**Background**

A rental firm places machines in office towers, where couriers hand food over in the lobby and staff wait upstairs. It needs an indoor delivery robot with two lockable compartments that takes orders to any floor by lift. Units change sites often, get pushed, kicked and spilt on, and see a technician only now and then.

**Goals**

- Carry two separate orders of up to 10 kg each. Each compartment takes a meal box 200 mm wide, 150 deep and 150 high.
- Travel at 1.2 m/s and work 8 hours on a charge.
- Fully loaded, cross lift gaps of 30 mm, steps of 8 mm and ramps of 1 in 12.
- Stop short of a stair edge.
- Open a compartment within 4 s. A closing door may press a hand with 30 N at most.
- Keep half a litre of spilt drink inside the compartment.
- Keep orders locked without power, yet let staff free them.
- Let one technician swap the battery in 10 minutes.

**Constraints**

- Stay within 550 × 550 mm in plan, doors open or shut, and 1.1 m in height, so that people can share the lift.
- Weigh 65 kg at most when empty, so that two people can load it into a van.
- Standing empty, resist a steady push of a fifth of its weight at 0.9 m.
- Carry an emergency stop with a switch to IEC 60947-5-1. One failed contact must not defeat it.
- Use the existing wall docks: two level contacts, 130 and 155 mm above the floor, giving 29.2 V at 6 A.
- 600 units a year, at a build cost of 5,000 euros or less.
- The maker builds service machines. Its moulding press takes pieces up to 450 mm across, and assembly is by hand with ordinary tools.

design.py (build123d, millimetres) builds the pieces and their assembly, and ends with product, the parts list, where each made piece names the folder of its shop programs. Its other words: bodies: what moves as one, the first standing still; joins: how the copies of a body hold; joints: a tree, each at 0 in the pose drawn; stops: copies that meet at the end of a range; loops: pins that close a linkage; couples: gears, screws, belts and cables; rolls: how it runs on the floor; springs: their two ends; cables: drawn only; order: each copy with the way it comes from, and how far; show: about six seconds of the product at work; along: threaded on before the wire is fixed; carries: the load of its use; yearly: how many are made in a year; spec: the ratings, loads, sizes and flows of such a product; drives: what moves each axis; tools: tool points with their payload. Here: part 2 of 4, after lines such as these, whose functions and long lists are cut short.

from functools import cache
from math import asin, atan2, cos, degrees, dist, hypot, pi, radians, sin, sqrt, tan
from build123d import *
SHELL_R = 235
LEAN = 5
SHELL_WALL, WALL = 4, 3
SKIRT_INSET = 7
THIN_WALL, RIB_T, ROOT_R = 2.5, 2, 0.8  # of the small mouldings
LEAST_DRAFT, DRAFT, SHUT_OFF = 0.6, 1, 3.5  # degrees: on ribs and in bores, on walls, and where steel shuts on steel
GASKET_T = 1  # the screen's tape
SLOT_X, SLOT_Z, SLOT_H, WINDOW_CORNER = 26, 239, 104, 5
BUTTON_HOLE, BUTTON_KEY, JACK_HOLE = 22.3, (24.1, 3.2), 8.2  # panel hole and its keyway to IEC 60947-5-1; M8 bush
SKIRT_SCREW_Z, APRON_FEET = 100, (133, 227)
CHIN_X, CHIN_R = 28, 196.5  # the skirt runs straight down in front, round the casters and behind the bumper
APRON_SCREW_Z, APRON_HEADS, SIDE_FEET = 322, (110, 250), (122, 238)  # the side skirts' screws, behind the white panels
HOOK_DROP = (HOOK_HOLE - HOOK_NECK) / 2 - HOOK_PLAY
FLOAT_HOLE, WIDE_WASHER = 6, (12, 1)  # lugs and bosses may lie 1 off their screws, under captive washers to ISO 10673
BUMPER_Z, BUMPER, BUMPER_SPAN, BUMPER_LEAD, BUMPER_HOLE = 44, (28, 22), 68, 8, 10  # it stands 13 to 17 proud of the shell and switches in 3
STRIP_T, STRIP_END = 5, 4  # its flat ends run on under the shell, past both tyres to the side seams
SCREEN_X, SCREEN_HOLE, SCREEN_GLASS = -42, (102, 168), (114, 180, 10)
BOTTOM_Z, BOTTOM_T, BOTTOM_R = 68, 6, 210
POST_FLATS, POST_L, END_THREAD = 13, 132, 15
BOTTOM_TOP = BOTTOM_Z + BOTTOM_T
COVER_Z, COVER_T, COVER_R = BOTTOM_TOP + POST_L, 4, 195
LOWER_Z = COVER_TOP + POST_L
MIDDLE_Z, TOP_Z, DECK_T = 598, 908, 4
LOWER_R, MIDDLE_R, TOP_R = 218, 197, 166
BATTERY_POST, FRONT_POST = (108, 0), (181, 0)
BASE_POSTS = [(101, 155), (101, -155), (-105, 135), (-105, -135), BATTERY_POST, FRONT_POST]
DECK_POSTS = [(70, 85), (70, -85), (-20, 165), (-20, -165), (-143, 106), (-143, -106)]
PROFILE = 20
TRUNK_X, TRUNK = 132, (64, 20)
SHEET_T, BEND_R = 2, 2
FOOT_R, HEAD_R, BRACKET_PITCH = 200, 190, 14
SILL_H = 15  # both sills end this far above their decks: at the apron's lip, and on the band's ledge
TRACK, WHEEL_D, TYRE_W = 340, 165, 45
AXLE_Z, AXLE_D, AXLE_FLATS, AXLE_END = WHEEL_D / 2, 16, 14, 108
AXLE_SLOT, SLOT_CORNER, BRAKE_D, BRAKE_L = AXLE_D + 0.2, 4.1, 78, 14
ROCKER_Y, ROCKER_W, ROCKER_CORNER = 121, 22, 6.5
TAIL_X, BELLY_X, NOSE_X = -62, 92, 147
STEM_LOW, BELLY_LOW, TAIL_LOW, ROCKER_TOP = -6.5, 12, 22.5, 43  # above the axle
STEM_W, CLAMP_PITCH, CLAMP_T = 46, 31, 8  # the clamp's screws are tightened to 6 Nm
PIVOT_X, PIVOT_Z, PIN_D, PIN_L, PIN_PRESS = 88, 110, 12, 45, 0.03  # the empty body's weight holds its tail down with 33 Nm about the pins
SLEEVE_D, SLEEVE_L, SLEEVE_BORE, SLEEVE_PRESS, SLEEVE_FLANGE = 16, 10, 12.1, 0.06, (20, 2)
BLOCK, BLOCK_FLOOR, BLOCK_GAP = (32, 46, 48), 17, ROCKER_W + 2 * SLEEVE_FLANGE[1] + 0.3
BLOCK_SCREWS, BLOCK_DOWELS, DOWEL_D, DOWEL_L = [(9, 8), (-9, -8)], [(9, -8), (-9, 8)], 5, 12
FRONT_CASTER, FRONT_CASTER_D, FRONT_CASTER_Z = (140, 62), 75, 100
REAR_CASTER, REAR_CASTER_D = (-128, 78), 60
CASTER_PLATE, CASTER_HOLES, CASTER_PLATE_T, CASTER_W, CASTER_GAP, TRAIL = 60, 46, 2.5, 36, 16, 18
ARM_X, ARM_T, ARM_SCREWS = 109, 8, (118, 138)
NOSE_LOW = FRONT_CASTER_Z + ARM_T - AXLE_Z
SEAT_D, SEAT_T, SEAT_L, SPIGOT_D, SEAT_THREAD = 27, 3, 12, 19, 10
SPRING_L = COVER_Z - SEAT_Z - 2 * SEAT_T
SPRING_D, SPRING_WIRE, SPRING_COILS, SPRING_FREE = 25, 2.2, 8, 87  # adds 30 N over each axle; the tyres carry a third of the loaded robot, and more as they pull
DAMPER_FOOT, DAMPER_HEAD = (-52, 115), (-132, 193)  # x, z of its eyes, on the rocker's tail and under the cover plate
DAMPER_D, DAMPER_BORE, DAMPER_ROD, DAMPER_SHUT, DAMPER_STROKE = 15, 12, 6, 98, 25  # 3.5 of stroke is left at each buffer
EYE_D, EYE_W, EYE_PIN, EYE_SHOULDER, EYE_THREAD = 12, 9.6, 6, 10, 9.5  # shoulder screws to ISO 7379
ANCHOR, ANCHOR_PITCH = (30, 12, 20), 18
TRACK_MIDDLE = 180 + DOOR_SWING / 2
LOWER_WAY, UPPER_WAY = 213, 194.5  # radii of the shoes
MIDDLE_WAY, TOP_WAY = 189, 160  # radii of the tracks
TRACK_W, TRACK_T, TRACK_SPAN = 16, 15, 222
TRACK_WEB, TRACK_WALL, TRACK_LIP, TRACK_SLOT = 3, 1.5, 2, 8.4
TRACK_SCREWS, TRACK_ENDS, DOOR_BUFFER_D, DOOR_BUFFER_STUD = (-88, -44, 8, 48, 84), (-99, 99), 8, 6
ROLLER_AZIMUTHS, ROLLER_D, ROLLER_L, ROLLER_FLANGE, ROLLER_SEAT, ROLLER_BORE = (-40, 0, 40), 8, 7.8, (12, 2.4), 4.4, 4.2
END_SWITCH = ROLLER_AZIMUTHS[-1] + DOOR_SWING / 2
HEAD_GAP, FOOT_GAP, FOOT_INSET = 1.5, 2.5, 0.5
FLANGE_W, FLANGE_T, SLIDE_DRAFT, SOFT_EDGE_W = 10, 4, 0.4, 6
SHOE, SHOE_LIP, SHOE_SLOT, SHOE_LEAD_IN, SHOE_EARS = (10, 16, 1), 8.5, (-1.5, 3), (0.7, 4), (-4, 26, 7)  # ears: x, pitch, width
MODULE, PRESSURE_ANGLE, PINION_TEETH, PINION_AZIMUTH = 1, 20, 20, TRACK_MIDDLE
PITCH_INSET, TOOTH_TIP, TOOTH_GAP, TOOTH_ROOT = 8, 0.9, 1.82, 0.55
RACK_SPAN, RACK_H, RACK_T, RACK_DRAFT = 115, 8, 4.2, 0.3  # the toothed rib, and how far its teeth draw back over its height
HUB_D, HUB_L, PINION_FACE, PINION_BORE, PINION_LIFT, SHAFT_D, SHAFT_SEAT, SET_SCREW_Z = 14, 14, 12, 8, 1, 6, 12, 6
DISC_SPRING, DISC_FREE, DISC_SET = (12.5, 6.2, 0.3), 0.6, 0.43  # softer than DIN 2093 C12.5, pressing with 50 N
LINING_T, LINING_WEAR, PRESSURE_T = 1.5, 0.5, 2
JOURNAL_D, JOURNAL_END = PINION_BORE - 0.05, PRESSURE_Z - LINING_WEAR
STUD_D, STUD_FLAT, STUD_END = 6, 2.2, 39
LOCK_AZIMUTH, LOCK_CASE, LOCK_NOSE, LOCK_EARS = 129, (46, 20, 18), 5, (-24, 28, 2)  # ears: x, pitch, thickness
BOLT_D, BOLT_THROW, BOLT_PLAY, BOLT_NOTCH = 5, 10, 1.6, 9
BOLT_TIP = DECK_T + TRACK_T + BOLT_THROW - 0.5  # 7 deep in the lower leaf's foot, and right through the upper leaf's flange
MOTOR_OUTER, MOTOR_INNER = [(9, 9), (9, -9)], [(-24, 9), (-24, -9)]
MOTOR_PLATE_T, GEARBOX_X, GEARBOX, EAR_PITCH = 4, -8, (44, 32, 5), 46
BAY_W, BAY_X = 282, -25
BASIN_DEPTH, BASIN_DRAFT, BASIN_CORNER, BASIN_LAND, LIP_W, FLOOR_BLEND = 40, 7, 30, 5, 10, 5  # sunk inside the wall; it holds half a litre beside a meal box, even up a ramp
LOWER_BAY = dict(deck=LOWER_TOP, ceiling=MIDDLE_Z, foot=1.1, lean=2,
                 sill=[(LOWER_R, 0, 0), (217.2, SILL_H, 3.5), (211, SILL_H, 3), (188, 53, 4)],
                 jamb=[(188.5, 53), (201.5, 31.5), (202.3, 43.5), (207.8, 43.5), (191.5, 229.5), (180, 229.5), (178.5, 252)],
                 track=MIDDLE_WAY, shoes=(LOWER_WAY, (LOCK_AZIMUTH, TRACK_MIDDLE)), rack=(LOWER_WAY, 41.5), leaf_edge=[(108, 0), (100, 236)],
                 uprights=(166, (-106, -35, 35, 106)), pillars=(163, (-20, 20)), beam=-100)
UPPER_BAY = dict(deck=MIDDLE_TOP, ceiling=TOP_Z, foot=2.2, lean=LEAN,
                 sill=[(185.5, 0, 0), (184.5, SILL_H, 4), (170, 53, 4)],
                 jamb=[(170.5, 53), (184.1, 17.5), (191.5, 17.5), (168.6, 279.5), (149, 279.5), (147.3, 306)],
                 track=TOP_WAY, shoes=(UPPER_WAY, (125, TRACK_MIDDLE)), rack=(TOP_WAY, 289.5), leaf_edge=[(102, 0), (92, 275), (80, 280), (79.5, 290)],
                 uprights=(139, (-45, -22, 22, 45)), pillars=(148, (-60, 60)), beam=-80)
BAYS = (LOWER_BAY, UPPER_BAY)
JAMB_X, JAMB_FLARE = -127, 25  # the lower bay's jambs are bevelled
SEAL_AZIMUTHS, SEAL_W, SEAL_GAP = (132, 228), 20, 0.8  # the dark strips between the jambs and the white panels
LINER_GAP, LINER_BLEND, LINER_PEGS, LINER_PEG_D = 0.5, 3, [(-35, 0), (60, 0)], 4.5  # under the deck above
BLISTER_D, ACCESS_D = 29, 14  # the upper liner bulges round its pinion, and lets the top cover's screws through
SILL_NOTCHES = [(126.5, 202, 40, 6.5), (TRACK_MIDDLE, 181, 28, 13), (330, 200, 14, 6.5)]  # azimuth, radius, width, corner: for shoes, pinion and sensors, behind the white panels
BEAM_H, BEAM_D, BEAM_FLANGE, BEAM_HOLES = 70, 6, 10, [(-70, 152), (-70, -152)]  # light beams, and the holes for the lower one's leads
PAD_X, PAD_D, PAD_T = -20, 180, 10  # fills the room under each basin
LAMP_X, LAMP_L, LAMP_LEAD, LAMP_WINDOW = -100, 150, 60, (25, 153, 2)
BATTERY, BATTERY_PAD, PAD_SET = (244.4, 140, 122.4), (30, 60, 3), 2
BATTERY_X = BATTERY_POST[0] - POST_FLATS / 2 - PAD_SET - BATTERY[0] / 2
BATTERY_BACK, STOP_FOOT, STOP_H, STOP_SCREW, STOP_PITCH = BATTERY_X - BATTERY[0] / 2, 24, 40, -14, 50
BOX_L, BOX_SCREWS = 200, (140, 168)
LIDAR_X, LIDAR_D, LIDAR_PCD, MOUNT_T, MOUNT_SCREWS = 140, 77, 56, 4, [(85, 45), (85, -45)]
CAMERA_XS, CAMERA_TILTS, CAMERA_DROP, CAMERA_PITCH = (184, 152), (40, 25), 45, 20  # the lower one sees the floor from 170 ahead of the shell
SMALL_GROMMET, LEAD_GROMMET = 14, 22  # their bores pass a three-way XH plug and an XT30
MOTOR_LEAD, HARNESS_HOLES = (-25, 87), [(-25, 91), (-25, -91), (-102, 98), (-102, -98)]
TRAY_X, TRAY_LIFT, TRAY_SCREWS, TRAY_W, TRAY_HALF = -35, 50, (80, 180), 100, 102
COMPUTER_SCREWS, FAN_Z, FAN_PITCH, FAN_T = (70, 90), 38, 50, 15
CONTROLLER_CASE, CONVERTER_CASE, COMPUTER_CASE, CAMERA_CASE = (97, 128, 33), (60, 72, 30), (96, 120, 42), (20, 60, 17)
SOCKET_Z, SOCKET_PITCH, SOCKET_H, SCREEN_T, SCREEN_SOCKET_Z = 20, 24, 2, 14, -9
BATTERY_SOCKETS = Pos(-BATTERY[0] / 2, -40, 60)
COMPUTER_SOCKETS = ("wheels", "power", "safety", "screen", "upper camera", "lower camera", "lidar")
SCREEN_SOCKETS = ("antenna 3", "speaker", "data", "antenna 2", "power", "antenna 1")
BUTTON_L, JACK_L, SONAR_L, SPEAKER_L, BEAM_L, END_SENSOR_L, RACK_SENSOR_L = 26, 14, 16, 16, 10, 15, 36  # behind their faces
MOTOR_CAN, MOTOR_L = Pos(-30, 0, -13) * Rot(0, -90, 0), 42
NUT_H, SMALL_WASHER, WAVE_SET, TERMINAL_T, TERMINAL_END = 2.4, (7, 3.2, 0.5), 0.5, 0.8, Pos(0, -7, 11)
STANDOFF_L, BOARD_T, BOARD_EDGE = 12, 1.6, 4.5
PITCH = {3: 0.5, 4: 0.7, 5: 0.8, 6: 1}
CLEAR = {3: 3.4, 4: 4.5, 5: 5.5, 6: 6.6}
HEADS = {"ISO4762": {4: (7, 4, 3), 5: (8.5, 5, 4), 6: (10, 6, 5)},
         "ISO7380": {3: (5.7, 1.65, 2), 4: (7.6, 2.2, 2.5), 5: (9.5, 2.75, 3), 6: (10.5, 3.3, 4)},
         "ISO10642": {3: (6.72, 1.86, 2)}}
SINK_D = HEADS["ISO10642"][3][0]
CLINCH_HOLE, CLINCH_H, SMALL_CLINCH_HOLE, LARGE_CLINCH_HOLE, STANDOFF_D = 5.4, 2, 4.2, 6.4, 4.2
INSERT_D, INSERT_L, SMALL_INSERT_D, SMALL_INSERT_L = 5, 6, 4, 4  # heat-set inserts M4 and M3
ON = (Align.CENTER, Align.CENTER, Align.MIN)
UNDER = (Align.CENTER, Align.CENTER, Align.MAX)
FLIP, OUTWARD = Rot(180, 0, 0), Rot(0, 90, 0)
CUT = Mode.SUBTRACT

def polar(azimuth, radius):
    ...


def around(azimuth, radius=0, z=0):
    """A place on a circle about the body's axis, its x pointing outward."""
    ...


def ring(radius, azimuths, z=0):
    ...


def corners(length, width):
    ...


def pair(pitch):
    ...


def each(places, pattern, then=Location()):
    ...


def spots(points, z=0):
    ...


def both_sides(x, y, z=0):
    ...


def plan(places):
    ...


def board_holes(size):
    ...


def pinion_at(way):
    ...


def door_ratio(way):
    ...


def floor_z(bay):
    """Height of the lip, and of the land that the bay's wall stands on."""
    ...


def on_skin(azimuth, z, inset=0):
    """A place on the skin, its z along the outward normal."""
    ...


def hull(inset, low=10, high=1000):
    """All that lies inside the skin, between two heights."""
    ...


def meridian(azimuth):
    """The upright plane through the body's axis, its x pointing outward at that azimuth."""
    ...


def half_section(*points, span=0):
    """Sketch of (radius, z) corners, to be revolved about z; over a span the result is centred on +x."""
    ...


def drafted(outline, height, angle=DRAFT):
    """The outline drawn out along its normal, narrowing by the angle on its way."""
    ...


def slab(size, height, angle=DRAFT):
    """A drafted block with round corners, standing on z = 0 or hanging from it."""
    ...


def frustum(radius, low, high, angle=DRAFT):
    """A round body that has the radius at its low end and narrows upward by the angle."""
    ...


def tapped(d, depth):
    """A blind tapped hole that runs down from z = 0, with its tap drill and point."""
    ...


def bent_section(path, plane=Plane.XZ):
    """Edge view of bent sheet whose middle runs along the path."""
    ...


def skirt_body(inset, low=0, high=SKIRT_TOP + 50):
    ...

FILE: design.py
def make_cover_plate():
    with BuildPart() as plate:
        with BuildSketch():
            Circle(COVER_R)
            with Locations((-COVER_R, 0)):  # room behind the main switch, and an open way for the pack's leads
                RectangleRounded(36, 130, 6, mode=CUT)
            with Locations(BASE_POSTS + DECK_POSTS):
                Circle(CLEAR[6] / 2, mode=CUT)
            with Locations(HARNESS_HOLES):
                Circle(LEAD_GROMMET / 2, mode=CUT)
            with Locations((LIDAR_X, 0)), Locations(LIDAR_SCREWS):  # a driver reaches the lidar's screws from below
                Circle(4, mode=CUT)
            with Locations(plan(POWER_HOLES)):
                Circle(STANDOFF_D / 2, mode=CUT)
            for d, points in COVER_TAPS.items():
                with Locations(points):
                    Circle(d / 2, mode=CUT)
        extrude(amount=COVER_T)
    return plate.part


def make_post():
    """Hexagon bar, which a spanner holds while its screws are tightened."""
    with BuildPart() as post:
        Cylinder(POST_FLATS / 2 + 1.5, POST_L, align=ON)
        chamfer(post.edges().filter_by(GeomType.CIRCLE), 2)
        with BuildSketch():
            RegularPolygon(POST_FLATS / 2, 6, major_radius=False)
        extrude(amount=POST_L, mode=Mode.INTERSECT)
        with Locations(Pos(0, 0, POST_L), FLIP):
            add(tapped(6, END_THREAD), mode=CUT)
    return post.part


PIVOT = Pos(PIVOT_X, 0, PIVOT_Z - AXLE_Z)
TO_SIDES = [Rot(-90, 0, 0), Rot(90, 0, 0)]
CLAMP_HOLES = each(ring(CLAMP_PITCH / 2, (0, 180), STEM_LOW), [FLIP])
TAIL_EYE = Pos(DAMPER_FOOT[0], ROCKER_W / 2, DAMPER_FOOT[1] - AXLE_Z) * TO_SIDES[0]
ANCHOR_EYE, ANCHOR_HOLES = Pos(0, ANCHOR[1] / 2, COVER_Z - DAMPER_HEAD[1]) * TO_SIDES[0], ring(ANCHOR_PITCH / 2, (0, 180), ANCHOR[2])


def rocker_outline():
    stem, knee = STEM_W / 2, BELLY_X + NOSE_LOW - BELLY_LOW
    with BuildSketch(Plane.XZ) as outline:
        Polygon((-stem, STEM_LOW), (stem, STEM_LOW), (stem, BELLY_LOW), (BELLY_X, BELLY_LOW), (knee, NOSE_LOW), (NOSE_X, NOSE_LOW),
                (NOSE_X, ROCKER_TOP), (TAIL_X, ROCKER_TOP), (TAIL_X, TAIL_LOW), (-stem, TAIL_LOW), align=None)
        fillet([outline.vertices().sort_by_distance((*corner, 0))[0] for corner in ((stem, BELLY_LOW), (knee, NOSE_LOW), (-stem, TAIL_LOW))], ROCKER_CORNER)
    return outline.sketch


def make_wheel_carrier():
    """The rocker, drawn about the axle. The clamp plate presses the axle's upper flat into the slot."""
    with BuildPart() as carrier:
        extrude(rocker_outline(), amount=ROCKER_W / 2, both=True)
        with BuildSketch(Plane.XZ), Locations((0, -AXLE_FLATS / 2)):
            RectangleRounded(AXLE_SLOT, 2 * AXLE_FLATS, SLOT_CORNER)
        extrude(amount=ROCKER_W, both=True, mode=CUT)
        with Locations(each([PIVOT], TO_SIDES, Pos(0, 0, ROCKER_W / 2))):
            CounterSinkHole(SLEEVE_D / 2, SLEEVE_D / 2 + 0.6, counter_sink_angle=90)
        with Locations(CLAMP_HOLES):
            add(tapped(6, END_THREAD + 1), mode=CUT)
        with Locations((0, 0, ROCKER_TOP)):
            add(tapped(5, SEAT_THREAD), mode=CUT)
        with Locations([(x, 0, ROCKER_TOP) for x in ARM_SCREWS]):
            Hole(CLEAR[6] / 2)
        with Locations(TAIL_EYE):
            Hole(2.5)
    return carrier.part


def make_damper_anchor():
    """Hangs under the cover plate and takes the damper's upper eye."""
    with BuildPart() as anchor:
        Box(*ANCHOR, align=ON)
        with Locations(ANCHOR_HOLES):
            Hole(CLEAR[4] / 2)
        with Locations(ANCHOR_EYE):
            Hole(2.5)
    return anchor.part


def make_pivot_block():
    """The rocker's clevis; both cheeks are reamed in one pass."""
    with BuildPart() as block:
        Box(*BLOCK, align=ON)
        with Locations((0, 0, BLOCK_FLOOR)):
            Box(BLOCK[0], BLOCK_GAP, BLOCK[2], align=ON, mode=CUT)
        with Locations(each([Pos(0, 0, PIVOT_Z - BOTTOM_TOP)], TO_SIDES[:1], Pos(0, 0, BLOCK[1] / 2))):
            CounterSinkHole((PIN_D - PIN_PRESS) / 2, PIN_D / 2 + 0.5, counter_sink_angle=90)
        with Locations(BLOCK_SCREWS):
            Cylinder(3, BLOCK_FLOOR, align=ON, mode=CUT)
        with Locations(BLOCK_DOWELS):
            Cylinder((DOWEL_D - PIN_PRESS) / 2, BLOCK_FLOOR, align=ON, mode=CUT)
    return block.part


ARM_TAPS = {5: plan(each([Pos(*FRONT_CASTER)], corners(CASTER_HOLES, CASTER_HOLES))), 6: [(x, ROCKER_Y) for x in ARM_SCREWS]}


def make_caster_arm():
    """Reaches in from the rocker's nose to the front caster; it is turned over for the right side."""
    (x, y), half = FRONT_CASTER, CASTER_PLATE / 2 + 1
    outer = ROCKER_Y + ROCKER_W / 2
    with BuildPart() as arm:
        with BuildSketch() as blank:
            Polygon((ARM_X, outer), (ARM_X, y - half), (x + half, y - half), (x + half, y + half), (NOSE_X, outer), align=None)
            fillet(blank.vertices(), 5)
            for d, points in ARM_TAPS.items():
                with Locations(points):
                    Circle(d / 2, mode=CUT)
        extrude(amount=ARM_T)
    return arm.part


def make_axle_clamp():
    with BuildPart() as clamp:
        with BuildSketch():
            RectangleRounded(STEM_W + 2, ROCKER_W, 2)
            with GridLocations(CLAMP_PITCH, 0, 2, 1):
                Circle(CLEAR[6] / 2, mode=CUT)
        extrude(amount=CLAMP_T)
    return clamp.part


def make_bush(flange, d, length, bore, lead_in):
    """A flanged bush that stands on its flange."""
    with BuildPart() as bush:
        Cylinder(d / 2, length, align=ON)
        chamfer(bush.edges().sort_by(Axis.Z)[-1], lead_in)
        Cylinder(flange[0] / 2, flange[1], align=ON)
        Hole(bore / 2)
    return bush.part


SLEEVE = (SLEEVE_FLANGE, SLEEVE_D + SLEEVE_PRESS, SLEEVE_L + SLEEVE_FLANGE[1], SLEEVE_BORE, 0.6)
SPRING_SEAT = ((SEAT_D, SEAT_T), SPIGOT_D, SEAT_L, CLEAR[5], 0.8)


def make_sleeve():
    return make_bush(*SLEEVE)


def make_spring_seat():
    return make_bush(*SPRING_SEAT)


def make_tube(outer, bore, length):
    with BuildPart() as tube:
        Cylinder(outer / 2, length, align=ON)
        Hole(bore / 2)
    return tube.part


def make_spring():
    return make_tube(SPRING_D, SPRING_D - 2 * SPRING_WIRE, SPRING_L)


def battery_box_path():
    side, toe, top = BATTERY[1] / 2 + 2, BOX_SCREWS[1] / 2 + 8, BATTERY[2] + 2
    return [(-toe, SHEET_T / 2), (-side, SHEET_T / 2), (-side, top), (side, top), (side, SHEET_T / 2), (toe, SHEET_T / 2)]


def make_battery_box():
    with BuildPart() as box:
        extrude(bent_section(battery_box_path(), Plane.YZ), amount=BOX_L / 2, both=True)
        with BuildSketch(Plane.XZ):  # arches for the wheel leads, and air slots
            with Locations((-BATTERY_X, 0)):
                RectangleRounded(70, 50, 6)
            with Locations((0, 75)), GridLocations(40, 0, 5, 1):
                SlotOverall(50, 10, rotation=90)
        extrude(amount=BOX_L, both=True, mode=CUT)
        with Locations(corners(*BOX_SCREWS)):
            Cylinder(CLEAR[5] / 2, 10, mode=CUT)
    return box.part


STOP_PATH = [(-STOP_FOOT, SHEET_T / 2), (-SHEET_T / 2, SHEET_T / 2), (-SHEET_T / 2, STOP_H)]


def make_battery_stop():
    """Presses the pack against its post. It is screwed from under the robot; with it off, the pack slides out at the back."""
    with BuildPart() as stop:
        extrude(bent_section(STOP_PATH), amount=STOP_PITCH, both=True)
        with Locations((STOP_SCREW, 0)), Locations(pair(STOP_PITCH)):
            Hole(LARGE_CLINCH_HOLE / 2)
    return stop.part


def make_battery_pad():
    with BuildPart() as pad:
        with BuildSketch():
            RectangleRounded(*BATTERY_PAD[:2], 6)
        extrude(amount=BATTERY_PAD[2])
    return pad.part


def bracket_nut(base, z):
    """Where a cover's clinch nut sits, seen from the bracket's foot."""
    return base.inverse() * on_skin(0, z, SKIRT_INSET) * Pos(0, 0, -WALL - CLINCH_H)


FOOT_BASE, HEAD_BASE = Pos(FOOT_R, 0, BOTTOM_TOP), Pos(HEAD_R, 0, LOWER_Z) * FLIP
FOOT_NUT, HEAD_NUT = bracket_nut(FOOT_BASE, SKIRT_SCREW_Z), bracket_nut(HEAD_BASE, APRON_SCREW_Z)


def bracket_path(nut):
    middle, normal = (nut * Pos(0, 0, -SHEET_T / 2)).position, nut.z_axis.direction
    leg = [(middle.X - (z - middle.Z) * normal.Z / normal.X, z) for z in (SHEET_T / 2, middle.Z + 9)]
    return [(-8, SHEET_T / 2), *leg]


def make_cover_bracket(nut):
    with BuildPart() as bracket:
        extrude(bent_section(bracket_path(nut)), amount=BRACKET_PITCH, both=True)
        with Locations(pair(BRACKET_PITCH)):
            Hole(CLEAR[4] / 2)
        with Locations(nut):
            Cylinder(CLINCH_HOLE / 2, 10, mode=CUT)
    return bracket.part


TRAY_PATH = [(-TRAY_HALF, SHEET_T / 2), (TRAY_HALF, SHEET_T / 2), (TRAY_HALF, FAN_Z + 34)]
FAN_AT = Pos(0, TRAY_HALF + SHEET_T / 2, FAN_Z) * Rot(-90, 0, 0)


def make_computer_tray():
    with BuildPart() as tray:
        extrude(bent_section(TRAY_PATH, Plane.YZ), amount=TRAY_W / 2, both=True)
        with Locations(corners(*TRAY_SCREWS)):
            Hole(CLEAR[4] / 2)
        with Locations(corners(*COMPUTER_SCREWS)):
            Hole(CLEAR[3] / 2)
        with Locations(FAN_AT):
            Cylinder(27, 10, mode=CUT)
            with Locations(corners(FAN_PITCH, FAN_PITCH)):
                Cylinder(CLINCH_HOLE / 2, 10, mode=CUT)
    return tray.part


LIDAR_SCREWS = ring(LIDAR_PCD / 2, (0, 120, 240))


def make_lidar_mount():
    with BuildPart() as mount:
        with BuildSketch():
            with Locations((LIDAR_X - 19, 0)):
                RectangleRounded(108, 116, 14)
            with Locations(MOUNT_SCREWS):
                Circle(CLEAR[4] / 2, mode=CUT)
            with Locations(BATTERY_POST):  # pilots on the post screw's head
                Circle(5.5, mode=CUT)
        extrude(amount=MOUNT_T)
        with Locations(each([Pos(LIDAR_X, 0)], LIDAR_SCREWS, FLIP)):
            CounterSinkHole(CLEAR[3] / 2, SINK_D / 2, counter_sink_angle=90)
    return mount.part


# ---------------------------------------------------------------- Tower

def deck_blank(radius, taps, upright_bays):
    """What the three decks share: the trunk's slot, the uprights' screw holes and the tapped holes."""
    with BuildSketch() as blank:
        Circle(radius)
        with Locations((TRUNK_X, 0)):
            SlotOverall(*TRUNK, rotation=90, mode=CUT)
        with Locations([place for bay in upright_bays for place in ring(*bay["uprights"])]):
            Circle(CLEAR[5] / 2, mode=CUT)
        for d, points in taps.items():
            with Locations(points):
                Circle(d / 2, mode=CUT)
    return blank.sketch


def pinion_hole(way):
    """The drive slides 2 inward, out of mesh, and leaves with its pinion on."""
    with BuildSketch() as hole, Locations(pinion_at(way) * Pos(-1, 0)):
        SlotOverall(26, 24)
    return hole.sketch


def ceiling_holes():
    """For the liner's pegs, and the lamp's lead."""
    with BuildSketch() as holes:
        with Locations(LINER_PEGS):
            Circle(LINER_PEG_D / 2 + LINER_GAP)
        with Locations((LAMP_X, LAMP_LEAD)):
            Circle(SMALL_GROMMET / 2)
    return holes.sketch


def make_lower_deck():
    with BuildPart() as deck:
        with BuildSketch():
            add(deck_blank(LOWER_R, LOWER_TAPS, [LOWER_BAY]))
            add(pinion_hole(LOWER_WAY), mode=CUT)
            with Locations(BEAM_HOLES):
                Circle(SMALL_GROMMET / 2, mode=CUT)
            with Locations(DECK_POSTS + plan(PEGS)):
                Circle(CLEAR[6] / 2, mode=CUT)
            with Locations(around(LOCK_AZIMUTH, LOWER_R)):
                SlotCenterToCenter(2 * (LOWER_R - LOWER_WAY), BOLT_D + BOLT_PLAY, mode=CUT)
            with Locations(plan(HANGING_HOLES)):
                Circle(STANDOFF_D / 2, mode=CUT)
        extrude(amount=DECK_T)
    return deck.part


def make_middle_deck():
    with BuildPart() as deck:
        with BuildSketch():
            add(deck_blank(MIDDLE_R, MIDDLE_TAPS, BAYS))
            add(ceiling_holes(), mode=CUT)
            with Locations((CAMERA_XS[0], 0)), Locations(pair(CAMERA_PITCH)):
                Circle(CLEAR[3] / 2, mode=CUT)
        extrude(amount=DECK_T)
        with Locations(each(spots(plan(BAND_SCREWS)), [FLIP])):
            CounterSinkHole(CLEAR[3] / 2, SINK_D / 2, counter_sink_angle=90)
    return deck.part


def make_top_deck():
    with BuildPart() as deck:
        with BuildSketch():
            add(deck_blank(TOP_R, TOP_TAPS, [UPPER_BAY]))
            add(ceiling_holes(), mode=CUT)
            add(pinion_hole(TOP_WAY), mode=CUT)
            with Locations((CAMERA_XS[1], 0)), Locations(pair(CAMERA_PITCH)):
                Circle(CLEAR[3] / 2, mode=CUT)
            with Locations(plan(CAP_SEATS + LOCKS[1:])):
                Circle(FLOAT_HOLE / 2, mode=CUT)
            with Locations(plan(TOP_BOARD_HOLES)):
                Circle(STANDOFF_D / 2, mode=CUT)
        extrude(amount=DECK_T)
    return deck.part


def make_upright(bay):
    """Slot profile 20 x 20, tapped M5 in its core at both ends"""
    length, face = bay["ceiling"] - bay["deck"], PROFILE / 2
    slot = [(face + 1, 3.1), (face - 1.8, 3.1), (face - 1.8, 5.5), (face - 3.3, 5.5), (face - 6, 2.8)]
    with BuildPart() as upright:
        with BuildSketch():
            RectangleRounded(PROFILE, PROFILE, 1.5)
            with PolarLocations(0, 4):
                Polygon(*slot, *[(x, -y) for x, y in reversed(slot)], align=None, mode=CUT)
            Circle((5 - PITCH[5]) / 2, mode=CUT)
        extrude(amount=length)
        with Locations((0, 0, 0), (0, 0, length)):
            Cylinder(2.5, 2 * END_THREAD, mode=CUT)
    return upright.part


def basin(bay, outset):
    """The room sunk into the floor, all inside the bay's wall and behind its lip; it runs on above them."""
    lip, top, _ = bay["sill"][-1]
    slope = tan(radians(BASIN_DRAFT))
    grow = outset * tan(radians(90 - BASIN_DRAFT) / 2) - BASIN_DEPTH * slope
    with BuildPart() as room:
        with BuildSketch(Plane.XY.offset(top - BASIN_DEPTH - outset)) as bottom:
            with Locations((BAY_X - 100, 0)):
                SlotCenterToCenter(200, BAY_W + 2 * (grow - BASIN_LAND))
            Circle(lip - LIP_W + grow, mode=Mode.INTERSECT)
            fillet(bottom.vertices().filter_by(lambda corner: corner.X < BAY_X - 1 and abs(corner.Y) > 1), BASIN_CORNER + grow)
        extrude(amount=2 * BASIN_DEPTH)
        draft(room.faces().filter_by(Plane.XY, reverse=True), Plane.XY.offset(top - BASIN_DEPTH - outset), -BASIN_DRAFT)
        fillet(room.faces().sort_by(Axis.Z)[0].edges(), FLOOR_BLEND + outset)
    return room.part


def floor_body(bay, inset):
    """Sill, lip and basin as one body; it runs on below the deck."""
    (foot, _, _), *sill = bay["sill"]
    half = [(2 * foot - sill[0][0], -SILL_H), *[(r, z) for r, z, _ in sill]]
    with BuildPart() as body:
        with BuildSketch(Plane.XZ) as section:
            Polygon(*half, *[(-r, z) for r, z in reversed(half)], align=None)
            for r, z, blend in sill:
                fillet([section.vertices().sort_by_distance((side * r, z, 0))[0] for side in (1, -1)], blend)
            if inset:
                offset(amount=-inset)
            split(bisect_by=Plane.YZ)
        revolve(axis=Axis.Z)
        add(basin(bay, inset), mode=CUT)
        fillet(body.faces().filter_by(Plane.XY).sort_by(Axis.Z)[-1].inner_wires()[0].edges(), FLOOR_BLEND - inset)
    return body.part


def floor_holes(bay):
    """All lie on the land behind the bay's wall, which is welded to it from lip to lip"""
    with BuildSketch() as holes:
        with Locations(ring(*bay["uprights"])):
            RectangleRounded(PROFILE + 2, PROFILE + 2, 2.5)
        with Locations(ring(*bay["pillars"])):
            Circle(CLEAR[4] / 2)
        with Locations((TRUNK_X, 0)):
            SlotOverall(*TRUNK, rotation=90)
        if bay is LOWER_BAY:
            with Locations(BEAM_HOLES):
                Circle(SMALL_GROMMET / 2 - 1)
            for azimuth, radius, width, corner in SILL_NOTCHES:
                with Locations(around(azimuth, radius)):
                    RectangleRounded(LOWER_R - radius + corner + 1, width, corner, align=(Align.MIN, Align.CENTER))
    return holes.sketch


def make_bay_floor(bay):
    with BuildPart() as floor:
        add(floor_body(bay, 0))
        add(floor_body(bay, WALL), mode=CUT)
        split(bisect_by=Plane.XY.offset(bay["foot"]))
        extrude(floor_holes(bay), amount=100, mode=CUT)
    return floor.part


def liner_shell(outline, bay, outset, lean):
    """The outline, which lies level with the deck, leaning in up to the liner's ceiling."""
    with BuildPart() as body:
        add(drafted(outline, bay["ceiling"] - bay["deck"] - LINER_GAP - WALL + outset, lean))
        fillet(body.faces().sort_by(Axis.Z)[-1].edges(), LINER_BLEND + outset)
    return body.part


def liner_room(bay, outset):
    """The room inside a bay's liner; it runs on below the floor and out through the door."""
    floor, top = floor_z(bay) - bay["deck"], bay["ceiling"] - bay["deck"]
    with BuildSketch() as walls, Locations((BAY_X - 100, 0)):
        SlotCenterToCenter(200, BAY_W + 2 * (outset + floor * tan(radians(bay["lean"]))))
    with BuildSketch() as mouth, Locations((JAMB_X, 0)):
        half = BAY_W / 2 + (outset + floor * tan(radians(DRAFT))) / cos(radians(JAMB_FLARE))
        Polygon(*[(x, side * (half - x * tan(radians(JAMB_FLARE)))) for x, side in ((-100, -1), (40, -1), (40, 1), (-100, 1))], align=None)
    with BuildPart() as room:
        add(liner_shell(walls.sketch, bay, outset, bay["lean"]))
        if bay is LOWER_BAY:
            add(liner_shell(mouth.sketch, bay, outset, DRAFT))
        else:
            inset = WALL - outset
            with BuildPart(mode=CUT) as blister:
                add(pinion_at(TOP_WAY) * frustum(BLISTER_D / 2 + inset, top - PINION_LIFT - STUD_END - 2.5 - inset, top, -SHUT_OFF))
                fillet(blister.edges().sort_by(Axis.Z)[0], LINER_BLEND + inset)
    return room.part


def inside_door(bay):
    """All that lies above the bay's floor and sill, and clear of the door's sweep and its track."""
    (_, low), *_, (_, high) = bay["jamb"]
    with BuildPart() as body:
        revolve(half_section((0, low), *bay["jamb"], (0, high)), Axis.Z)
    return body.part


def beam_holes(bay):
    """Where the flanges of the two level beam sensors meet the leaning wall."""
    y = BAY_W / 2 - (BEAM_H + BEAM_FLANGE / 2) * tan(radians(bay["lean"]))
    return [Pos(bay["beam"], side * y, floor_z(bay) - bay["deck"] + BEAM_H) * Rot(side * 90, 0, 0) for side in (1, -1)]


def liner_moulding(bay):
    """The liner: walls, jambs and ceiling in one moulding, closed from the sill to the deck above."""
    top = bay["ceiling"] - bay["deck"] - LINER_GAP
    with BuildPart() as wall:
        add(liner_room(bay, WALL))
        add(liner_room(bay, 0), mode=CUT)
        add(inside_door(bay), mode=Mode.INTERSECT)
        with Locations(LINER_PEGS):
            add(frustum(LINER_PEG_D / 2, top, top + DECK_T, SHUT_OFF))
        with Locations((LAMP_X, 0, top - WALL)):
            add(slab(LAMP_WINDOW, WALL, SHUT_OFF), mode=CUT)
        if bay is UPPER_BAY:
            with Locations(plan(CAP_SEATS)):
                add(frustum(ACCESS_D / 2, top - WALL, top), mode=CUT)
    return wall.part


def make_bay_wall(bay):
    with BuildPart() as wall:
        add(liner_moulding(bay))
        with Locations(beam_holes(bay)):
            Cylinder(BEAM_D / 2 + 0.1, 4 * WALL, mode=CUT)
    return wall.part


def make_floor_pad():
    with BuildPart() as pad:
        Cylinder(PAD_D / 2, PAD_T, align=ON)
    return pad.part


DIFFUSER = [(11, 0), (11, 1.2), (7.4, 1.2), (6, 7), (-6, 7), (-7.4, 1.2), (-11, 1.2), (-11, 0), (-6.4, 0), (-5, 5.8), (5, 5.8), (6.4, 0)]


def make_diffuser():
    with BuildPart() as diffuser:
        with BuildSketch(Plane.YZ):
            Polygon(*DIFFUSER, align=None)
        extrude(amount=LAMP_L / 2, both=True)
    return diffuser.part


CAMERA_KNEES = [Pos(10, 0, -CAMERA_DROP) * Rot(0, tilt, 0) for tilt in CAMERA_TILTS]
CAMERA_SEAT = Pos(SHEET_T / 2, 0, -17) * OUTWARD


def camera_bracket_path(knee):
    bend, tip = knee.position, (knee * Pos(0, 0, -27)).position
    return [(-6, -SHEET_T / 2), (bend.X, -SHEET_T / 2), (bend.X, bend.Z), (tip.X, tip.Z)]


def make_camera_bracket(knee):
    with BuildPart() as bracket:
        extrude(bent_section(camera_bracket_path(knee)), amount=CAMERA_PITCH / 2 + 7, both=True)
        with Locations(pair(CAMERA_PITCH)):
            Cylinder(SMALL_CLINCH_HOLE / 2, 10, mode=CUT)
        with Locations(knee * CAMERA_SEAT), Locations(pair(CAMERA_PITCH)):
            Cylinder(CLEAR[3] / 2, 10, mode=CUT)
    return bracket.part


# ---------------------------------------------------------------- Doors

def track_section():
    """Extruded C profile: its web lies on the deck, and the rollers' flanges ride on its lips."""
    with BuildSketch() as section:
        Rectangle(TRACK_W, TRACK_T, align=(Align.CENTER, Align.MIN))
        with Locations((0, TRACK_WEB)):
            Rectangle(TRACK_W - 2 * TRACK_WALL, TRACK_T - TRACK_WEB - TRACK_LIP, align=(Align.CENTER, Align.MIN), mode=CUT)
            Rectangle(TRACK_SLOT, TRACK_T, align=(Align.CENTER, Align.MIN), mode=CUT)
    return section.sketch


def track_holes(way):
    """Place and diameter of the web's plain holes: for the buffers' studs, and in the top track for end sensors and bolt."""
    rows = [(TRACK_ENDS, CLEAR[3])] + [((-END_SWITCH, END_SWITCH, TRACK_MIDDLE - LOCK_AZIMUTH), CLEAR[5])] * (way == TOP_WAY)
    return [(place, d) for azimuths, d in rows for place in ring(way, azimuths, TRACK_WEB)]


def make_track(way):
    with BuildPart() as track:
        revolve(meridian(-TRACK_SPAN / 2) * Pos(way, 0) * track_section(), Axis.Z, TRACK_SPAN)
        with Locations(ring(way, TRACK_SCREWS, TRACK_WEB)):
            CounterSinkHole(CLEAR[3] / 2, SINK_D / 2, counter_sink_angle=90)
        for place, d in track_holes(way):
            with Locations(place):
                Hole(d / 2)
    return track.part


def make_door_shoe():
    """The leaf's foot runs between its lips, which open out at both ends; the lower lock's bolt rises through its roof."""
    (length, width, _), (inner, outer), (flare, run), (x, pitch, ear) = SHOE, SHOE_SLOT, SHOE_LEAD_IN, SHOE_EARS
    side = [(flare, -width / 2), (0, run - width / 2), (0, width / 2 - run), (flare, width / 2)]
    with BuildSketch(Plane.XY.offset(SILL_H)) as slot:
        Polygon(*[(outer + out, y) for out, y in side], *[(inner - out, -y) for out, y in side], align=None)
    with BuildPart() as shoe:
        with BuildSketch(), Locations((x, 0)):
            SlotCenterToCenter(pitch, ear, rotation=90)
            with Locations(pair(pitch)):
                Circle(CLEAR[3] / 2, mode=CUT)
        extrude(amount=THIN_WALL)
        add(slab(SHOE, SILL_H + SHOE_LIP, LEAST_DRAFT))
        add(slab((length - 2 * RIB_T, width - 2 * RIB_T, 1), SILL_H - THIN_WALL, LEAST_DRAFT), mode=CUT)
        add(drafted(slot.sketch, SHOE_LIP, -LEAST_DRAFT), mode=CUT)
        add(frustum(BOLT_D / 2 + 0.2, SILL_H - THIN_WALL, SILL_H + SHOE_LIP, -LEAST_DRAFT), mode=CUT)
    return shoe.part


def tooth_gap(way):
    """One gap of the inner teeth, on +x. At over 300 teeth the involute is straight within 0.01; the root is round for the cutter."""
    pitch_r, angle = way - PITCH_INSET, radians(PRESSURE_ANGLE)
    apex, mouth = pitch_r + TOOTH_GAP / 2 / tan(angle), pitch_r - 2.5
    with BuildSketch() as gap:
        Polygon((mouth, -(apex - mouth) * tan(angle)), (apex, 0), (mouth, (apex - mouth) * tan(angle)), align=None)
        fillet(gap.vertices().sort_by(Axis.X)[-1], TOOTH_ROOT)
    return gap.sketch


def tooth_azimuths(way):
    step = 360 / PINION_TEETH / door_ratio(way)
    count = int(RACK_SPAN / 2 / step)
    return [k * step for k in range(-count, count + 1)]


def leaf_ends(bay):
    """Heights of the leaf's foot and head above the deck."""
    return SILL_H + FOOT_GAP, bay["ceiling"] - bay["deck"] - TRACK_T - HEAD_GAP


def on_leaf(bay, z, outset=WALL / 2):
    """Radius and height of a point so far out from the leaf's inside, which leans like the shell."""
    return bay["shoes"][0] - FOOT_INSET + outset - (z - leaf_ends(bay)[0]) * tan(radians(LEAN)), z


def half_ring(section):
    with BuildPart() as body:
        revolve(around(-90) * section, Axis.Z, 180)
    return body.part


def skin_section(bay):
    low, high = leaf_ends(bay)
    return [on_leaf(bay, low, 0), on_leaf(bay, low, WALL), on_leaf(bay, high, WALL), on_leaf(bay, high, 0)]

def rack_section(bay):
    """A shelf on the leaf's inside, with the toothed rib hanging from its edge. The upper leaf's shelf is also its flange."""
    way, top = bay["rack"]
    tip = way - PITCH_INSET - TOOTH_TIP
    fall, shelf = (SLIDE_DRAFT, WALL) if bay is LOWER_BAY else (0, FLANGE_T)
    return [on_leaf(bay, top), (tip, top - fall), (tip + RACK_DRAFT, top - RACK_H), (tip + RACK_T, top - RACK_H), (tip + RACK_T + RACK_DRAFT, top - shelf), on_leaf(bay, top - shelf)]


def flange_section(bay):
    inner, high = bay["track"] - FLANGE_W / 2, leaf_ends(bay)[1]
    return [on_leaf(bay, high), (inner, high), (inner, high - FLANGE_T + SLIDE_DRAFT / 2), on_leaf(bay, high - FLANGE_T - SLIDE_DRAFT / 2)]


def leaf_section(bay):
    shelves = [rack_section(bay), flange_section(bay)] if bay is LOWER_BAY else [rack_section(bay)]
    roots = [on_leaf(bay, z, 0) for shelf in shelves for _, z in (shelf[0], shelf[-1]) if z < leaf_ends(bay)[1]]
    with BuildSketch(Plane.XZ) as section:
        for points in (skin_section(bay), *shelves):
            Polygon(*points, align=None)
        chamfer([section.vertices().sort_by_distance((*root, 0))[0] for root in roots], ROOT_R)
    return section.sketch


def roller_seats(bay):
    return ring(bay["track"], ROLLER_AZIMUTHS, leaf_ends(bay)[1])


def make_door_leaf(bay):
    """One moulding: the skin, the flange that it hangs by, and its rack."""
    (way, top), (low, high), edge = bay["rack"], leaf_ends(bay), bay["leaf_edge"]
    with BuildPart() as gap:
        extrude(Pos(0, 0, top) * tooth_gap(way), amount=RACK_H + 1, dir=Vector(RACK_DRAFT, 0, -RACK_H).normalized())
    with BuildPart() as leaf:
        add(half_ring(leaf_section(bay)))
        if bay is LOWER_BAY:
            add(around(LOCK_AZIMUTH - 180, way, low) * slab((10, BOLT_D + BOLT_PLAY, 1), BOLT_NOTCH), mode=CUT)
        else:
            add(around(LOCK_AZIMUTH - 180, way) * frustum((BOLT_D + BOLT_PLAY) / 2, high - FLANGE_T, high), mode=CUT)
        extrude(half_section(*edge, (SHELL_R, edge[-1][1]), (SHELL_R, 0)), amount=SHELL_R, both=True, mode=Mode.INTERSECT)
        with Locations(ring(0, tooth_azimuths(way))):
            add(gap.part, mode=CUT)
        with Locations(roller_seats(bay)):
            Hole(SMALL_INSERT_D / 2, FLANGE_T + 1)
    return leaf.part


def make_soft_edge(bay):
    """On the leaf's leading side, from above the shoes' lips."""
    (x0, _), (x1, high) = bay["leaf_edge"][:2]
    with BuildPart() as strip:
        add(half_ring(half_section(*skin_section(bay))))
        extrude(half_section((x0, 0), (x1, high), (x1 - SOFT_EDGE_W, high), (x0 - SOFT_EDGE_W, 0)), amount=SHELL_R, dir=(0, -1, 0), mode=Mode.INTERSECT)
        split(bisect_by=Plane.XY.offset(SILL_H + SHOE_LIP + HEAD_GAP))
    return strip.part


def make_jamb_seal(bay):
    """Pile strip inside a white panel's edge; it shuts the gap between panel and leaf."""
    low, high = SILL_H + SHOE_LIP + HEAD_GAP, leaf_ends(bay)[1] - HOOK_DROP * (bay is LOWER_BAY)
    with BuildPart() as seal:
        with Locations((0, 0, low)):
            Box(SHELL_R, SEAL_W, high - low, align=(Align.MIN, Align.CENTER, Align.MIN))
        add(Pos(0, 0, -bay["deck"]) * hull(SHELL_WALL), mode=Mode.INTERSECT)
        add(frustum(*on_leaf(bay, low, WALL + SEAL_GAP), high, LEAN), mode=CUT)
    return seal.part


def make_roller():
    """Drawn upside down. Its flange rides on the track's lips, and its neck runs between them."""
    flange, thick = ROLLER_FLANGE
    with BuildPart() as roller:
        add(frustum(ROLLER_D / 2, ROLLER_SEAT, ROLLER_L, LEAST_DRAFT))
        chamfer(roller.edges().sort_by(Axis.Z)[-1], 0.5)
        add([frustum(flange / 2, ROLLER_SEAT - thick, ROLLER_SEAT, -LEAST_DRAFT), frustum(ROLLER_D / 2, 0, ROLLER_SEAT - thick, -LEAST_DRAFT)])
        Hole(ROLLER_BORE / 2)
    return roller.part


def make_pinion():
    pitch_r, angle = MODULE * PINION_TEETH / 2, radians(PRESSURE_ANGLE)
    base, root, tip = pitch_r * cos(angle), pitch_r - 1.25 * MODULE, pitch_r + MODULE
    flank = []
    for k in range(5):
        roll = sqrt(tip ** 2 / base ** 2 - 1) * k / 4
        half = pi / 2 / PINION_TEETH + tan(angle) - angle - roll + atan2(roll, 1)
        flank.append(polar(degrees(half), base * sqrt(1 + roll ** 2)))
    with BuildSketch() as tooth:
        with BuildLine():
            Polyline((tip, 0), (0, 0), flank[0])
            Spline(*flank)
            RadiusArc(flank[-1], (tip, 0), tip)
        make_face()
        mirror(about=Plane.XZ)
    with BuildPart() as pinion:
        with BuildSketch():
            Circle(root)
            with PolarLocations(0, PINION_TEETH):
                add(tooth.sketch)
        extrude(amount=PINION_FACE)
        with Locations(FLIP):
            CounterSinkHole(PINION_BORE / 2, PINION_BORE / 2 + 0.5, counter_sink_angle=90)
    return pinion.part


def make_clutch_hub(rise=0):
    """The pinion runs between two dry linings. The nut is set until it slips at 0.2 Nm, so that a closing door presses with 27 N at most, and a hand can slide an unlocked one."""
    with BuildPart() as hub:
        Cylinder(HUB_D / 2, rise + HUB_L, align=ON)
        for d, end, lead_in in ((JOURNAL_D, JOURNAL_END, 0.2), (STUD_D, STUD_END, 0.6)):
            Cylinder(d / 2, rise + end, align=ON)
            chamfer(hub.edges().sort_by(Axis.Z)[-1], lead_in)
        with Locations((STUD_FLAT, 0, rise + JOURNAL_END)):
            Box(STUD_D, STUD_D, STUD_END, align=(Align.MIN, Align.CENTER, Align.MIN), mode=CUT)
        revolve(half_section((0, 0), (SHAFT_D / 2, 0), (SHAFT_D / 2, SHAFT_SEAT), (0, SHAFT_SEAT + 0.3 * SHAFT_D)), Axis.Z, mode=CUT)
        with Locations(Pos(0, 0, SET_SCREW_Z) * Rot(0, -90, 0)):
            Cylinder(1.5, HUB_D, align=ON, mode=CUT)
    return hub.part


def make_pressure_plate():
    """Keyed on the hub's flat, so that a slipping pinion turns neither spring nor nut."""
    with BuildSketch() as bore:
        Circle(STUD_D / 2 + 0.12)
        split(bisect_by=Plane.YZ.offset(STUD_FLAT + 0.12), keep=Keep.BOTTOM)
    with BuildPart() as plate:
        with BuildSketch():
            Circle(HUB_D / 2)
            add(bore.sketch, mode=CUT)
        extrude(amount=PRESSURE_T)
    return plate.part


def make_motor_plate():
    """The play round its two screws sets the mesh."""
    with BuildPart() as plate:
        with BuildSketch(), Locations((GEARBOX_X, 0)):
            RectangleRounded(*GEARBOX)
            SlotCenterToCenter(EAR_PITCH, 14, rotation=90)
            with Locations(pair(EAR_PITCH)):
                Circle(2.5, mode=CUT)
        extrude(amount=MOTOR_PLATE_T)
        Hole(5)
        with Locations(spots(MOTOR_INNER + MOTOR_OUTER, MOTOR_PLATE_T)):
            CounterSinkHole(CLEAR[3] / 2, SINK_D / 2, counter_sink_angle=90)
    return plate.part


def make_board(size, *props):
    with BuildPart() as board:
        with BuildSketch():
            RectangleRounded(*size, 3)
            with Locations(*board_holes(size), *props):
                Circle(1.6, mode=CUT)
        extrude(amount=BOARD_T)
    return board.part


# ---------------------------------------------------------------- Bought units

def make_stepped(*steps, bore=0):
    """A round standard part from (diameter, from z, to z) steps."""
    with BuildPart() as part:
        for d, low, high in steps:
            with Locations((0, 0, low)):
                Cylinder(d / 2, high - low, align=ON)
        if bore:
            Hole(bore / 2)
    return part.part


AXLE_SHOULDER = ROCKER_Y + ROCKER_W / 2 - TRACK / 2


def make_wheel_stator():
    """Hub motor's axle, brake and winding, along z with the wheel's middle at 0; the flats take the torque."""
    end, shoulder = AXLE_END - TRACK / 2, AXLE_SHOULDER
    with BuildPart() as stator:
        add(make_stepped((AXLE_D, end, shoulder), (22, shoulder, -23), (BRAKE_D, -23 - BRAKE_L, -23), (17, -23, 19), (22, -11, 11), (100, -3, 3)))
        add(make_stepped((118, -13, 13), bore=76))
        with Locations((0, 0, shoulder)), Locations(pair(AXLE_FLATS + 4)):
            Box(AXLE_D, 4, 40, align=UNDER, mode=CUT)
    return stator.part


def make_wheel_rotor():
    with BuildPart() as rotor:
        revolve(half_section((9.5, -22), (22, -22), (60, -20), (68, -20), (68, 20), (60, 20), (22, 22), (0, 22), (0, 19.5), (13, 19.5), (13, 19), (17.5, 19), (17.5, 11), (22, 11), (24, 17),
                             (60, 16), (60, -16), (24, -17), (22, -11), (17.5, -11), (17.5, -19), (13, -19), (13, -19.5), (9.5, -19.5)), Axis.Z)
    return rotor.part


def make_tyre():
    with BuildPart() as tyre:
        Cylinder(WHEEL_D / 2, TYRE_W)
        fillet(tyre.edges().filter_by(GeomType.CIRCLE), 13)
        Hole(68)
    return tyre.part


def make_caster_plate():
    with BuildPart() as plate:
        with BuildSketch():
            RectangleRounded(CASTER_PLATE, CASTER_PLATE, 6)
            with Locations(corners(CASTER_HOLES, CASTER_HOLES)):
                Circle(CLEAR[5] / 2, mode=CUT)
        extrude(amount=-CASTER_PLATE_T)
        add(make_stepped((44, -4.5, 0), (8, -14, 0), (12, -16.5, -14)))
    return plate.part


def caster_axle(d, height):
    return Pos(-TRAIL, 0, d / 2 - height) * Rot(90, 0, 0)


FRONT_AXLE, REAR_AXLE = caster_axle(FRONT_CASTER_D, FRONT_CASTER_Z), caster_axle(REAR_CASTER_D, BOTTOM_Z)


def make_caster_fork(axle):
    with BuildPart() as fork:
        add(make_stepped((42, -7, -4.55)))
        with BuildSketch(Plane.XZ):
            with Locations((-TRAIL, axle.position.Z)):
                Circle(10)
            Polygon((-TRAIL - 10, axle.position.Z), (-TRAIL + 8, axle.position.Z - 6), (18, -18), (18, -6), (-19, -6), align=None)
        extrude(amount=CASTER_GAP / 2 - 0.1, both=True)
        add(make_stepped((8.1, -14, 0), (13, -17, -13.95)), mode=CUT)
        with Locations(axle):
            Hole(4.04)
    return fork.part


def make_caster_wheel(d):
    with BuildPart() as wheel:
        add(make_stepped((d, CASTER_GAP / 2, CASTER_W / 2)))
        fillet(wheel.edges().filter_by(GeomType.CIRCLE), 3)
        mirror(about=Plane.XY)
        Cylinder(4, CASTER_GAP + 2)
    return wheel.part


def make_disc_spring():
    outer, bore, thick = DISC_SPRING
    with BuildPart() as disc:
        revolve(half_section((bore / 2, 0), (bore / 2, -thick), (outer / 2, -DISC_FREE), (outer / 2, thick - DISC_FREE)), Axis.Z)
    return disc.part


def make_clutch_nut():
    with BuildPart() as nut:
        add(make_nut(10, 5.2, STUD_D))
        add(make_tube(9.4, STUD_D, 7))
    return nut.part


def make_door_lock():
    """Its solenoid lies along the case and draws the bolt back against a spring; the bolt leaves the mounting face along +z."""
    length, width, height = LOCK_CASE
    x, pitch, thick = LOCK_EARS
    with BuildPart() as lock:
        with Locations((LOCK_NOSE - length / 2, 0, -height)):
            add(make_case(length, width, height))
        with BuildSketch(), Locations((x, 0)):
            SlotCenterToCenter(pitch, 8, rotation=90)
            with Locations(pair(pitch)):
                Circle(CLEAR[3] / 2, mode=CUT)
        extrude(amount=-thick)
        add(make_stepped((BOLT_D + 0.06, -3, 0), (BOLT_D + 2.06, -BOLT_THROW - 6, -3)), mode=CUT)
    return lock.part


def make_lock_bolt():
    with BuildPart() as bolt:
        add(make_stepped((BOLT_D, -3, BOLT_TIP), (BOLT_D + 2, -6, -3)))
        chamfer(bolt.edges().sort_by(Axis.Z)[-1], 0.8)
    return bolt.part


def make_damper_end(*steps):
    """An eye along y, with round steps along z."""
    with BuildPart() as end:
        Cylinder(EYE_D / 2, EYE_W, rotation=(90, 0, 0))
        add(make_stepped((8, EYE_PIN / 2 + 1, EYE_D), *steps))
        with Locations(TO_SIDES[0]):
            Hole(EYE_PIN / 2 + 0.03)
    return end.part


PISTON_Z, PISTON_L, DAMPER_NECK = 48, 6, 16  # from the rod's eye; the neck stays outside the shut barrel


def make_damper_barrel():
    floor, end = DAMPER_SHUT - PISTON_Z - PISTON_L, DAMPER_SHUT - DAMPER_NECK
    with BuildPart() as barrel:
        add(make_damper_end((DAMPER_D, DAMPER_NECK, end), (8, EYE_D, DAMPER_NECK)))
        add(make_stepped((DAMPER_BORE + 0.06, floor, floor + PISTON_L + DAMPER_STROKE), (DAMPER_ROD + 0.06, floor, end)), mode=CUT)
    return barrel.part


def make_damper_rod():
    return make_damper_end((DAMPER_ROD, EYE_D, PISTON_Z), (DAMPER_BORE, PISTON_Z, PISTON_Z + PISTON_L))


def make_door_motor():
    """Worm gearbox, 370-size motor and encoder; the shaft leaves the mounting face along +z."""
    with BuildPart() as motor:
        with BuildSketch(), Locations((GEARBOX_X, 0)):
            RectangleRounded(*GEARBOX)
        extrude(amount=-21.5)
        with Locations(MOTOR_CAN):
            add(make_stepped((24.4, 0, 31), (22, 31, MOTOR_L)))
        with Locations(MOTOR_INNER + MOTOR_OUTER):
            Cylinder(1.5, 7, align=UNDER, mode=CUT)
        add(make_stepped((SHAFT_D + 0.03, -19, 0), (20, -15, -9)), mode=CUT)
    return motor.part


def make_door_motor_shaft():
    with BuildPart() as shaft:
        add(make_stepped((SHAFT_D - 0.03, -18.5, 20), (19.5, -14.95, -9.05)))
        chamfer(shaft.edges().sort_by(Axis.Z)[-1], 0.4)
        with Locations((-SHAFT_D / 2, 0, 6)):
            Box(1, SHAFT_D, 20, align=ON, mode=CUT)
    return shaft.part


def make_case(length, width, height, holes=(), d=3):
    """A unit's housing on z = 0, with tapped holes in its underside."""
    with BuildPart() as case:
        with BuildSketch():
            RectangleRounded(length, width, 3)
        extrude(amount=height)
        for place in holes:
            with Locations(place):
                Cylinder(d / 2, 7, align=ON, mode=CUT)
    return case.part


def make_flanged_case(body, flange, holes, d, fins=0):
    with BuildPart() as case:
        add(make_case(*body))
        add(make_case(*flange))
        with Locations(holes):
            Hole(CLEAR[d] / 2)
        if fins:
            with Locations((0, 0, body[2])), GridLocations(8, 0, fins, 1):
                Box(5, body[1], 8, mode=CUT)
            with Locations((0, 0, SOCKET_Z)), GridLocations(SOCKET_PITCH, body[1], 2, 2):
                Box(16, 2 * SOCKET_H, 10)
    return case.part


def make_battery():
    with BuildPart() as battery:
        add(make_case(*BATTERY))
        with Locations(BATTERY_SOCKETS):
            Box(2 * SOCKET_H, 40, 14)
    return battery.part


def make_computer():
    with BuildPart() as computer:
        add(make_case(*COMPUTER_CASE, corners(*COMPUTER_SCREWS)))
        with Locations((0, 0, COMPUTER_CASE[2])), GridLocations(8, 0, 11, 1):
            Box(5, COMPUTER_CASE[1], 20, mode=CUT)
        with Locations((0, -COMPUTER_CASE[1] / 2, SOCKET_Z)), GridLocations(SOCKET_PITCH / 2, 0, len(COMPUTER_SOCKETS), 1):
            Box(9, 2 * SOCKET_H, 12)
    return computer.part


def make_fan():
    with BuildPart() as fan:
        add(make_case(60, 60, FAN_T))
        Hole(28)
        Cylinder(12, FAN_T, align=ON)
        with Locations((0, 0, FAN_T / 2)), PolarLocations(19.5, 7):
            Box(18, 1, 14, rotation=(40, 0, 0))
        with Locations(corners(FAN_PITCH, FAN_PITCH)):
            Hole(CLEAR[4] / 2)
    return fan.part


def make_lidar():
    with BuildPart() as lidar:
        add(make_stepped((LIDAR_D, 0, 18), (LIDAR_D - 6, 18, 39)))
        fillet(lidar.edges().sort_by(Axis.Z)[-1], 4)
        with Locations(LIDAR_SCREWS):
            Cylinder(1.5, 7, align=ON, mode=CUT)
    return lidar.part


def make_depth_camera():
    with BuildPart() as camera:
        add(make_case(*CAMERA_CASE, pair(CAMERA_PITCH)))
        with Locations((0, 0, 17)), GridLocations(0, 19, 1, 3):
            Cylinder(4, 2, mode=CUT)
    return camera.part


def make_touchscreen():
    with BuildPart() as screen:
        with BuildSketch(Plane.XY.offset(GASKET_T)):
            RectangleRounded(*SCREEN_GLASS)
        extrude(amount=1.1)
        with BuildSketch(Plane.XY.offset(GASKET_T)):
            RectangleRounded(SCREEN_HOLE[0] - 1, SCREEN_HOLE[1] - 1, WINDOW_CORNER)
        extrude(amount=-GASKET_T - SCREEN_T)
        with Locations((SCREEN_HOLE[0] / 2, 0, SCREEN_SOCKET_Z)), GridLocations(0, SOCKET_PITCH, 1, len(SCREEN_SOCKETS)):
            Box(2 * SOCKET_H, 12, 7, mode=CUT)
    return screen.part


def make_button(cap_d, cap_h, keyed=False):
    """A 22 mm panel switch; the panel's face is z = 0."""
    with BuildPart() as button:
        add(make_stepped((22, -16, 0), (18, -BUTTON_L, -16), (25, 0, 1.5), (18, 0, cap_h - 1), (cap_d, max(cap_h - 8, 1), cap_h)))
        fillet(button.edges().sort_by(Axis.Z)[-1], 2)
        if keyed:
            Box(12.5, BUTTON_KEY[1] - 0.4, WALL - 0.5, align=(Align.MIN, Align.CENTER, Align.MAX))
    return button.part


def make_bumper():
    with BuildPart() as bumper:
        with BuildSketch(Plane(Pos(CHIN_X, 0) * meridian(-BUMPER_SPAN / 2).location)), Locations((CHIN_R, BUMPER_Z)):
            SlotOverall(2 * BUMPER[0], BUMPER[1])
        revolve(axis=Axis((CHIN_X, 0, 0), (0, 0, 1)), revolution_arc=BUMPER_SPAN)
        add(skirt_body(-STRIP_T, BUMPER_Z - BUMPER[1] / 2 + 1, BUMPER_Z + BUMPER[1] / 2 - 1))
        split(bisect_by=Plane.YZ.offset(STRIP_END))
        add(skirt_body(0), mode=CUT)
    return bumper.part


def make_ring_terminal():
    tongue = TERMINAL_END.position
    with BuildPart() as terminal:
        with BuildSketch(), Locations((0, tongue.Y / 2)):
            SlotCenterToCenter(-tongue.Y, 5.5, rotation=90)
        extrude(amount=TERMINAL_T)
        Hole(1.6)
        with Locations(TERMINAL_END):
            Cylinder(2.1, tongue.Z, align=UNDER)
    return terminal.part


def make_cable_clip():
    """Stands on the battery box's side, with the wheel lead along z."""
    reach = MOTOR_LEAD[1] - battery_box_path()[3][0] - SHEET_T / 2
    with BuildPart() as clip:
        with BuildSketch():
            Circle(5)
            Rectangle(4, reach, align=(Align.CENTER, Align.MAX))
            with Locations((0, 1 - reach)):
                Rectangle(22, 2)
            Circle(3, mode=CUT)
        extrude(amount=6, both=True)
    return clip.part


def make_small_grommet():
    return make_stepped((SMALL_GROMMET + 0.2, -DECK_T, 0), (SMALL_GROMMET + 2, 0, 1), bore=SMALL_GROMMET - 2)


def make_lead_grommet():
    return make_stepped((LEAD_GROMMET + 0.4, 0, COVER_T), (LEAD_GROMMET + 3, COVER_T, COVER_T + 1.5), bore=LEAD_GROMMET - 3)


def make_trunk_grommet(grip):
    with BuildPart() as grommet:
        with BuildSketch(Plane.XY.offset(grip)):
            SlotOverall(TRUNK[0] + 3, TRUNK[1] + 3, rotation=90)
        extrude(amount=1.5)
        with BuildSketch():
            SlotOverall(TRUNK[0] + 0.6, TRUNK[1] + 0.6, rotation=90)
        extrude(amount=grip)
        with BuildSketch():
            SlotOverall(TRUNK[0] - 3, TRUNK[1] - 3, rotation=90)
        extrude(amount=10, mode=CUT)
    return grommet.part


def make_nut(flats, height, d):
    with BuildPart() as nut:
        with BuildSketch():
            RegularPolygon(flats / 2, 6, major_radius=False)
            Circle(d / 2, mode=CUT)
        extrude(amount=height)
    return nut.part


def make_pin(d, length):
    with BuildPart() as pin:
        Cylinder(d / 2, length, align=ON)
        chamfer(pin.edges().filter_by(GeomType.CIRCLE), d / 10)
    return pin.part


def make_pillar(length):
    """Hexagon spacer M4, male below and female above."""
    with BuildPart() as pillar:
        add(make_nut(7, length, 4))
        add(make_stepped((4, -6, length - 10)))
    return pillar.part


def key_socket(size, z):
    with BuildSketch(Plane.XY.offset(z)) as socket:
        RegularPolygon(size / 2, 6, major_radius=False)
    return socket.sketch


def make_screw(standard, d, length):
    across, high, key = HEADS[standard][d]
    head = {"ISO4762": [(d / 2, 0), (across / 2, 0), (across / 2, 0.9 * high), (0.45 * across, high), (0, high)],
            "ISO7380": [(d / 2, 0), (across / 2, 0), (across / 2, 0.15 * high), (0.42 * across, 0.6 * high), (0.27 * across, high), (0, high)],
            "ISO10642": [(d / 2, -high), (across / 2, 0), (0, 0)]}[standard]
    with BuildPart() as screw:
        revolve(half_section((0, -length), (0.4 * d, -length), (d / 2, 0.1 * d - length), *head), Axis.Z)
        extrude(key_socket(key, head[-1][1]), amount=-0.6 * high, mode=CUT)
    return screw.part


def make_special_screw(key, *steps):
    """A shoulder, low-head or washer screw from (diameter, from z, to z) steps, its head last; it seats on z = 0."""
    with BuildPart() as screw:
        add(make_stepped(*steps))
        extrude(key_socket(key, steps[-1][2]), amount=0.7 * (steps[-1][1] - steps[-1][2]), mode=CUT)
    return screw.part


def make_washer_screw(length):
    (washer, thick), (across, high, key) = WIDE_WASHER, HEADS["ISO7380"][4]
    return make_special_screw(key, (4, thick - length, 0), (washer, 0, thick), (across, thick, thick + high))


def make_set_screw():
    with BuildPart() as screw:
        Cylinder(1.5, 4, align=UNDER)
        chamfer(screw.edges().sort_by(Axis.Z)[0], 0.5)
        extrude(key_socket(1.5, 0), amount=-2, mode=CUT)
    return screw.part


# ---------------------------------------------------------------- Where the copies stand

SIDES = [Location(), Rot(0, 0, 180)]
CARRIERS = both_sides(0, ROCKER_Y, AXLE_Z)
PIVOTS, BLOCKS = each(CARRIERS, [PIVOT]), both_sides(PIVOT_X, ROCKER_Y, BOTTOM_TOP)
PIVOT_SCREWS, DOWELS = each(BLOCKS, spots(BLOCK_SCREWS, -BOTTOM_T), FLIP), each(BLOCKS, spots(BLOCK_DOWELS, 1 - BOTTOM_T))
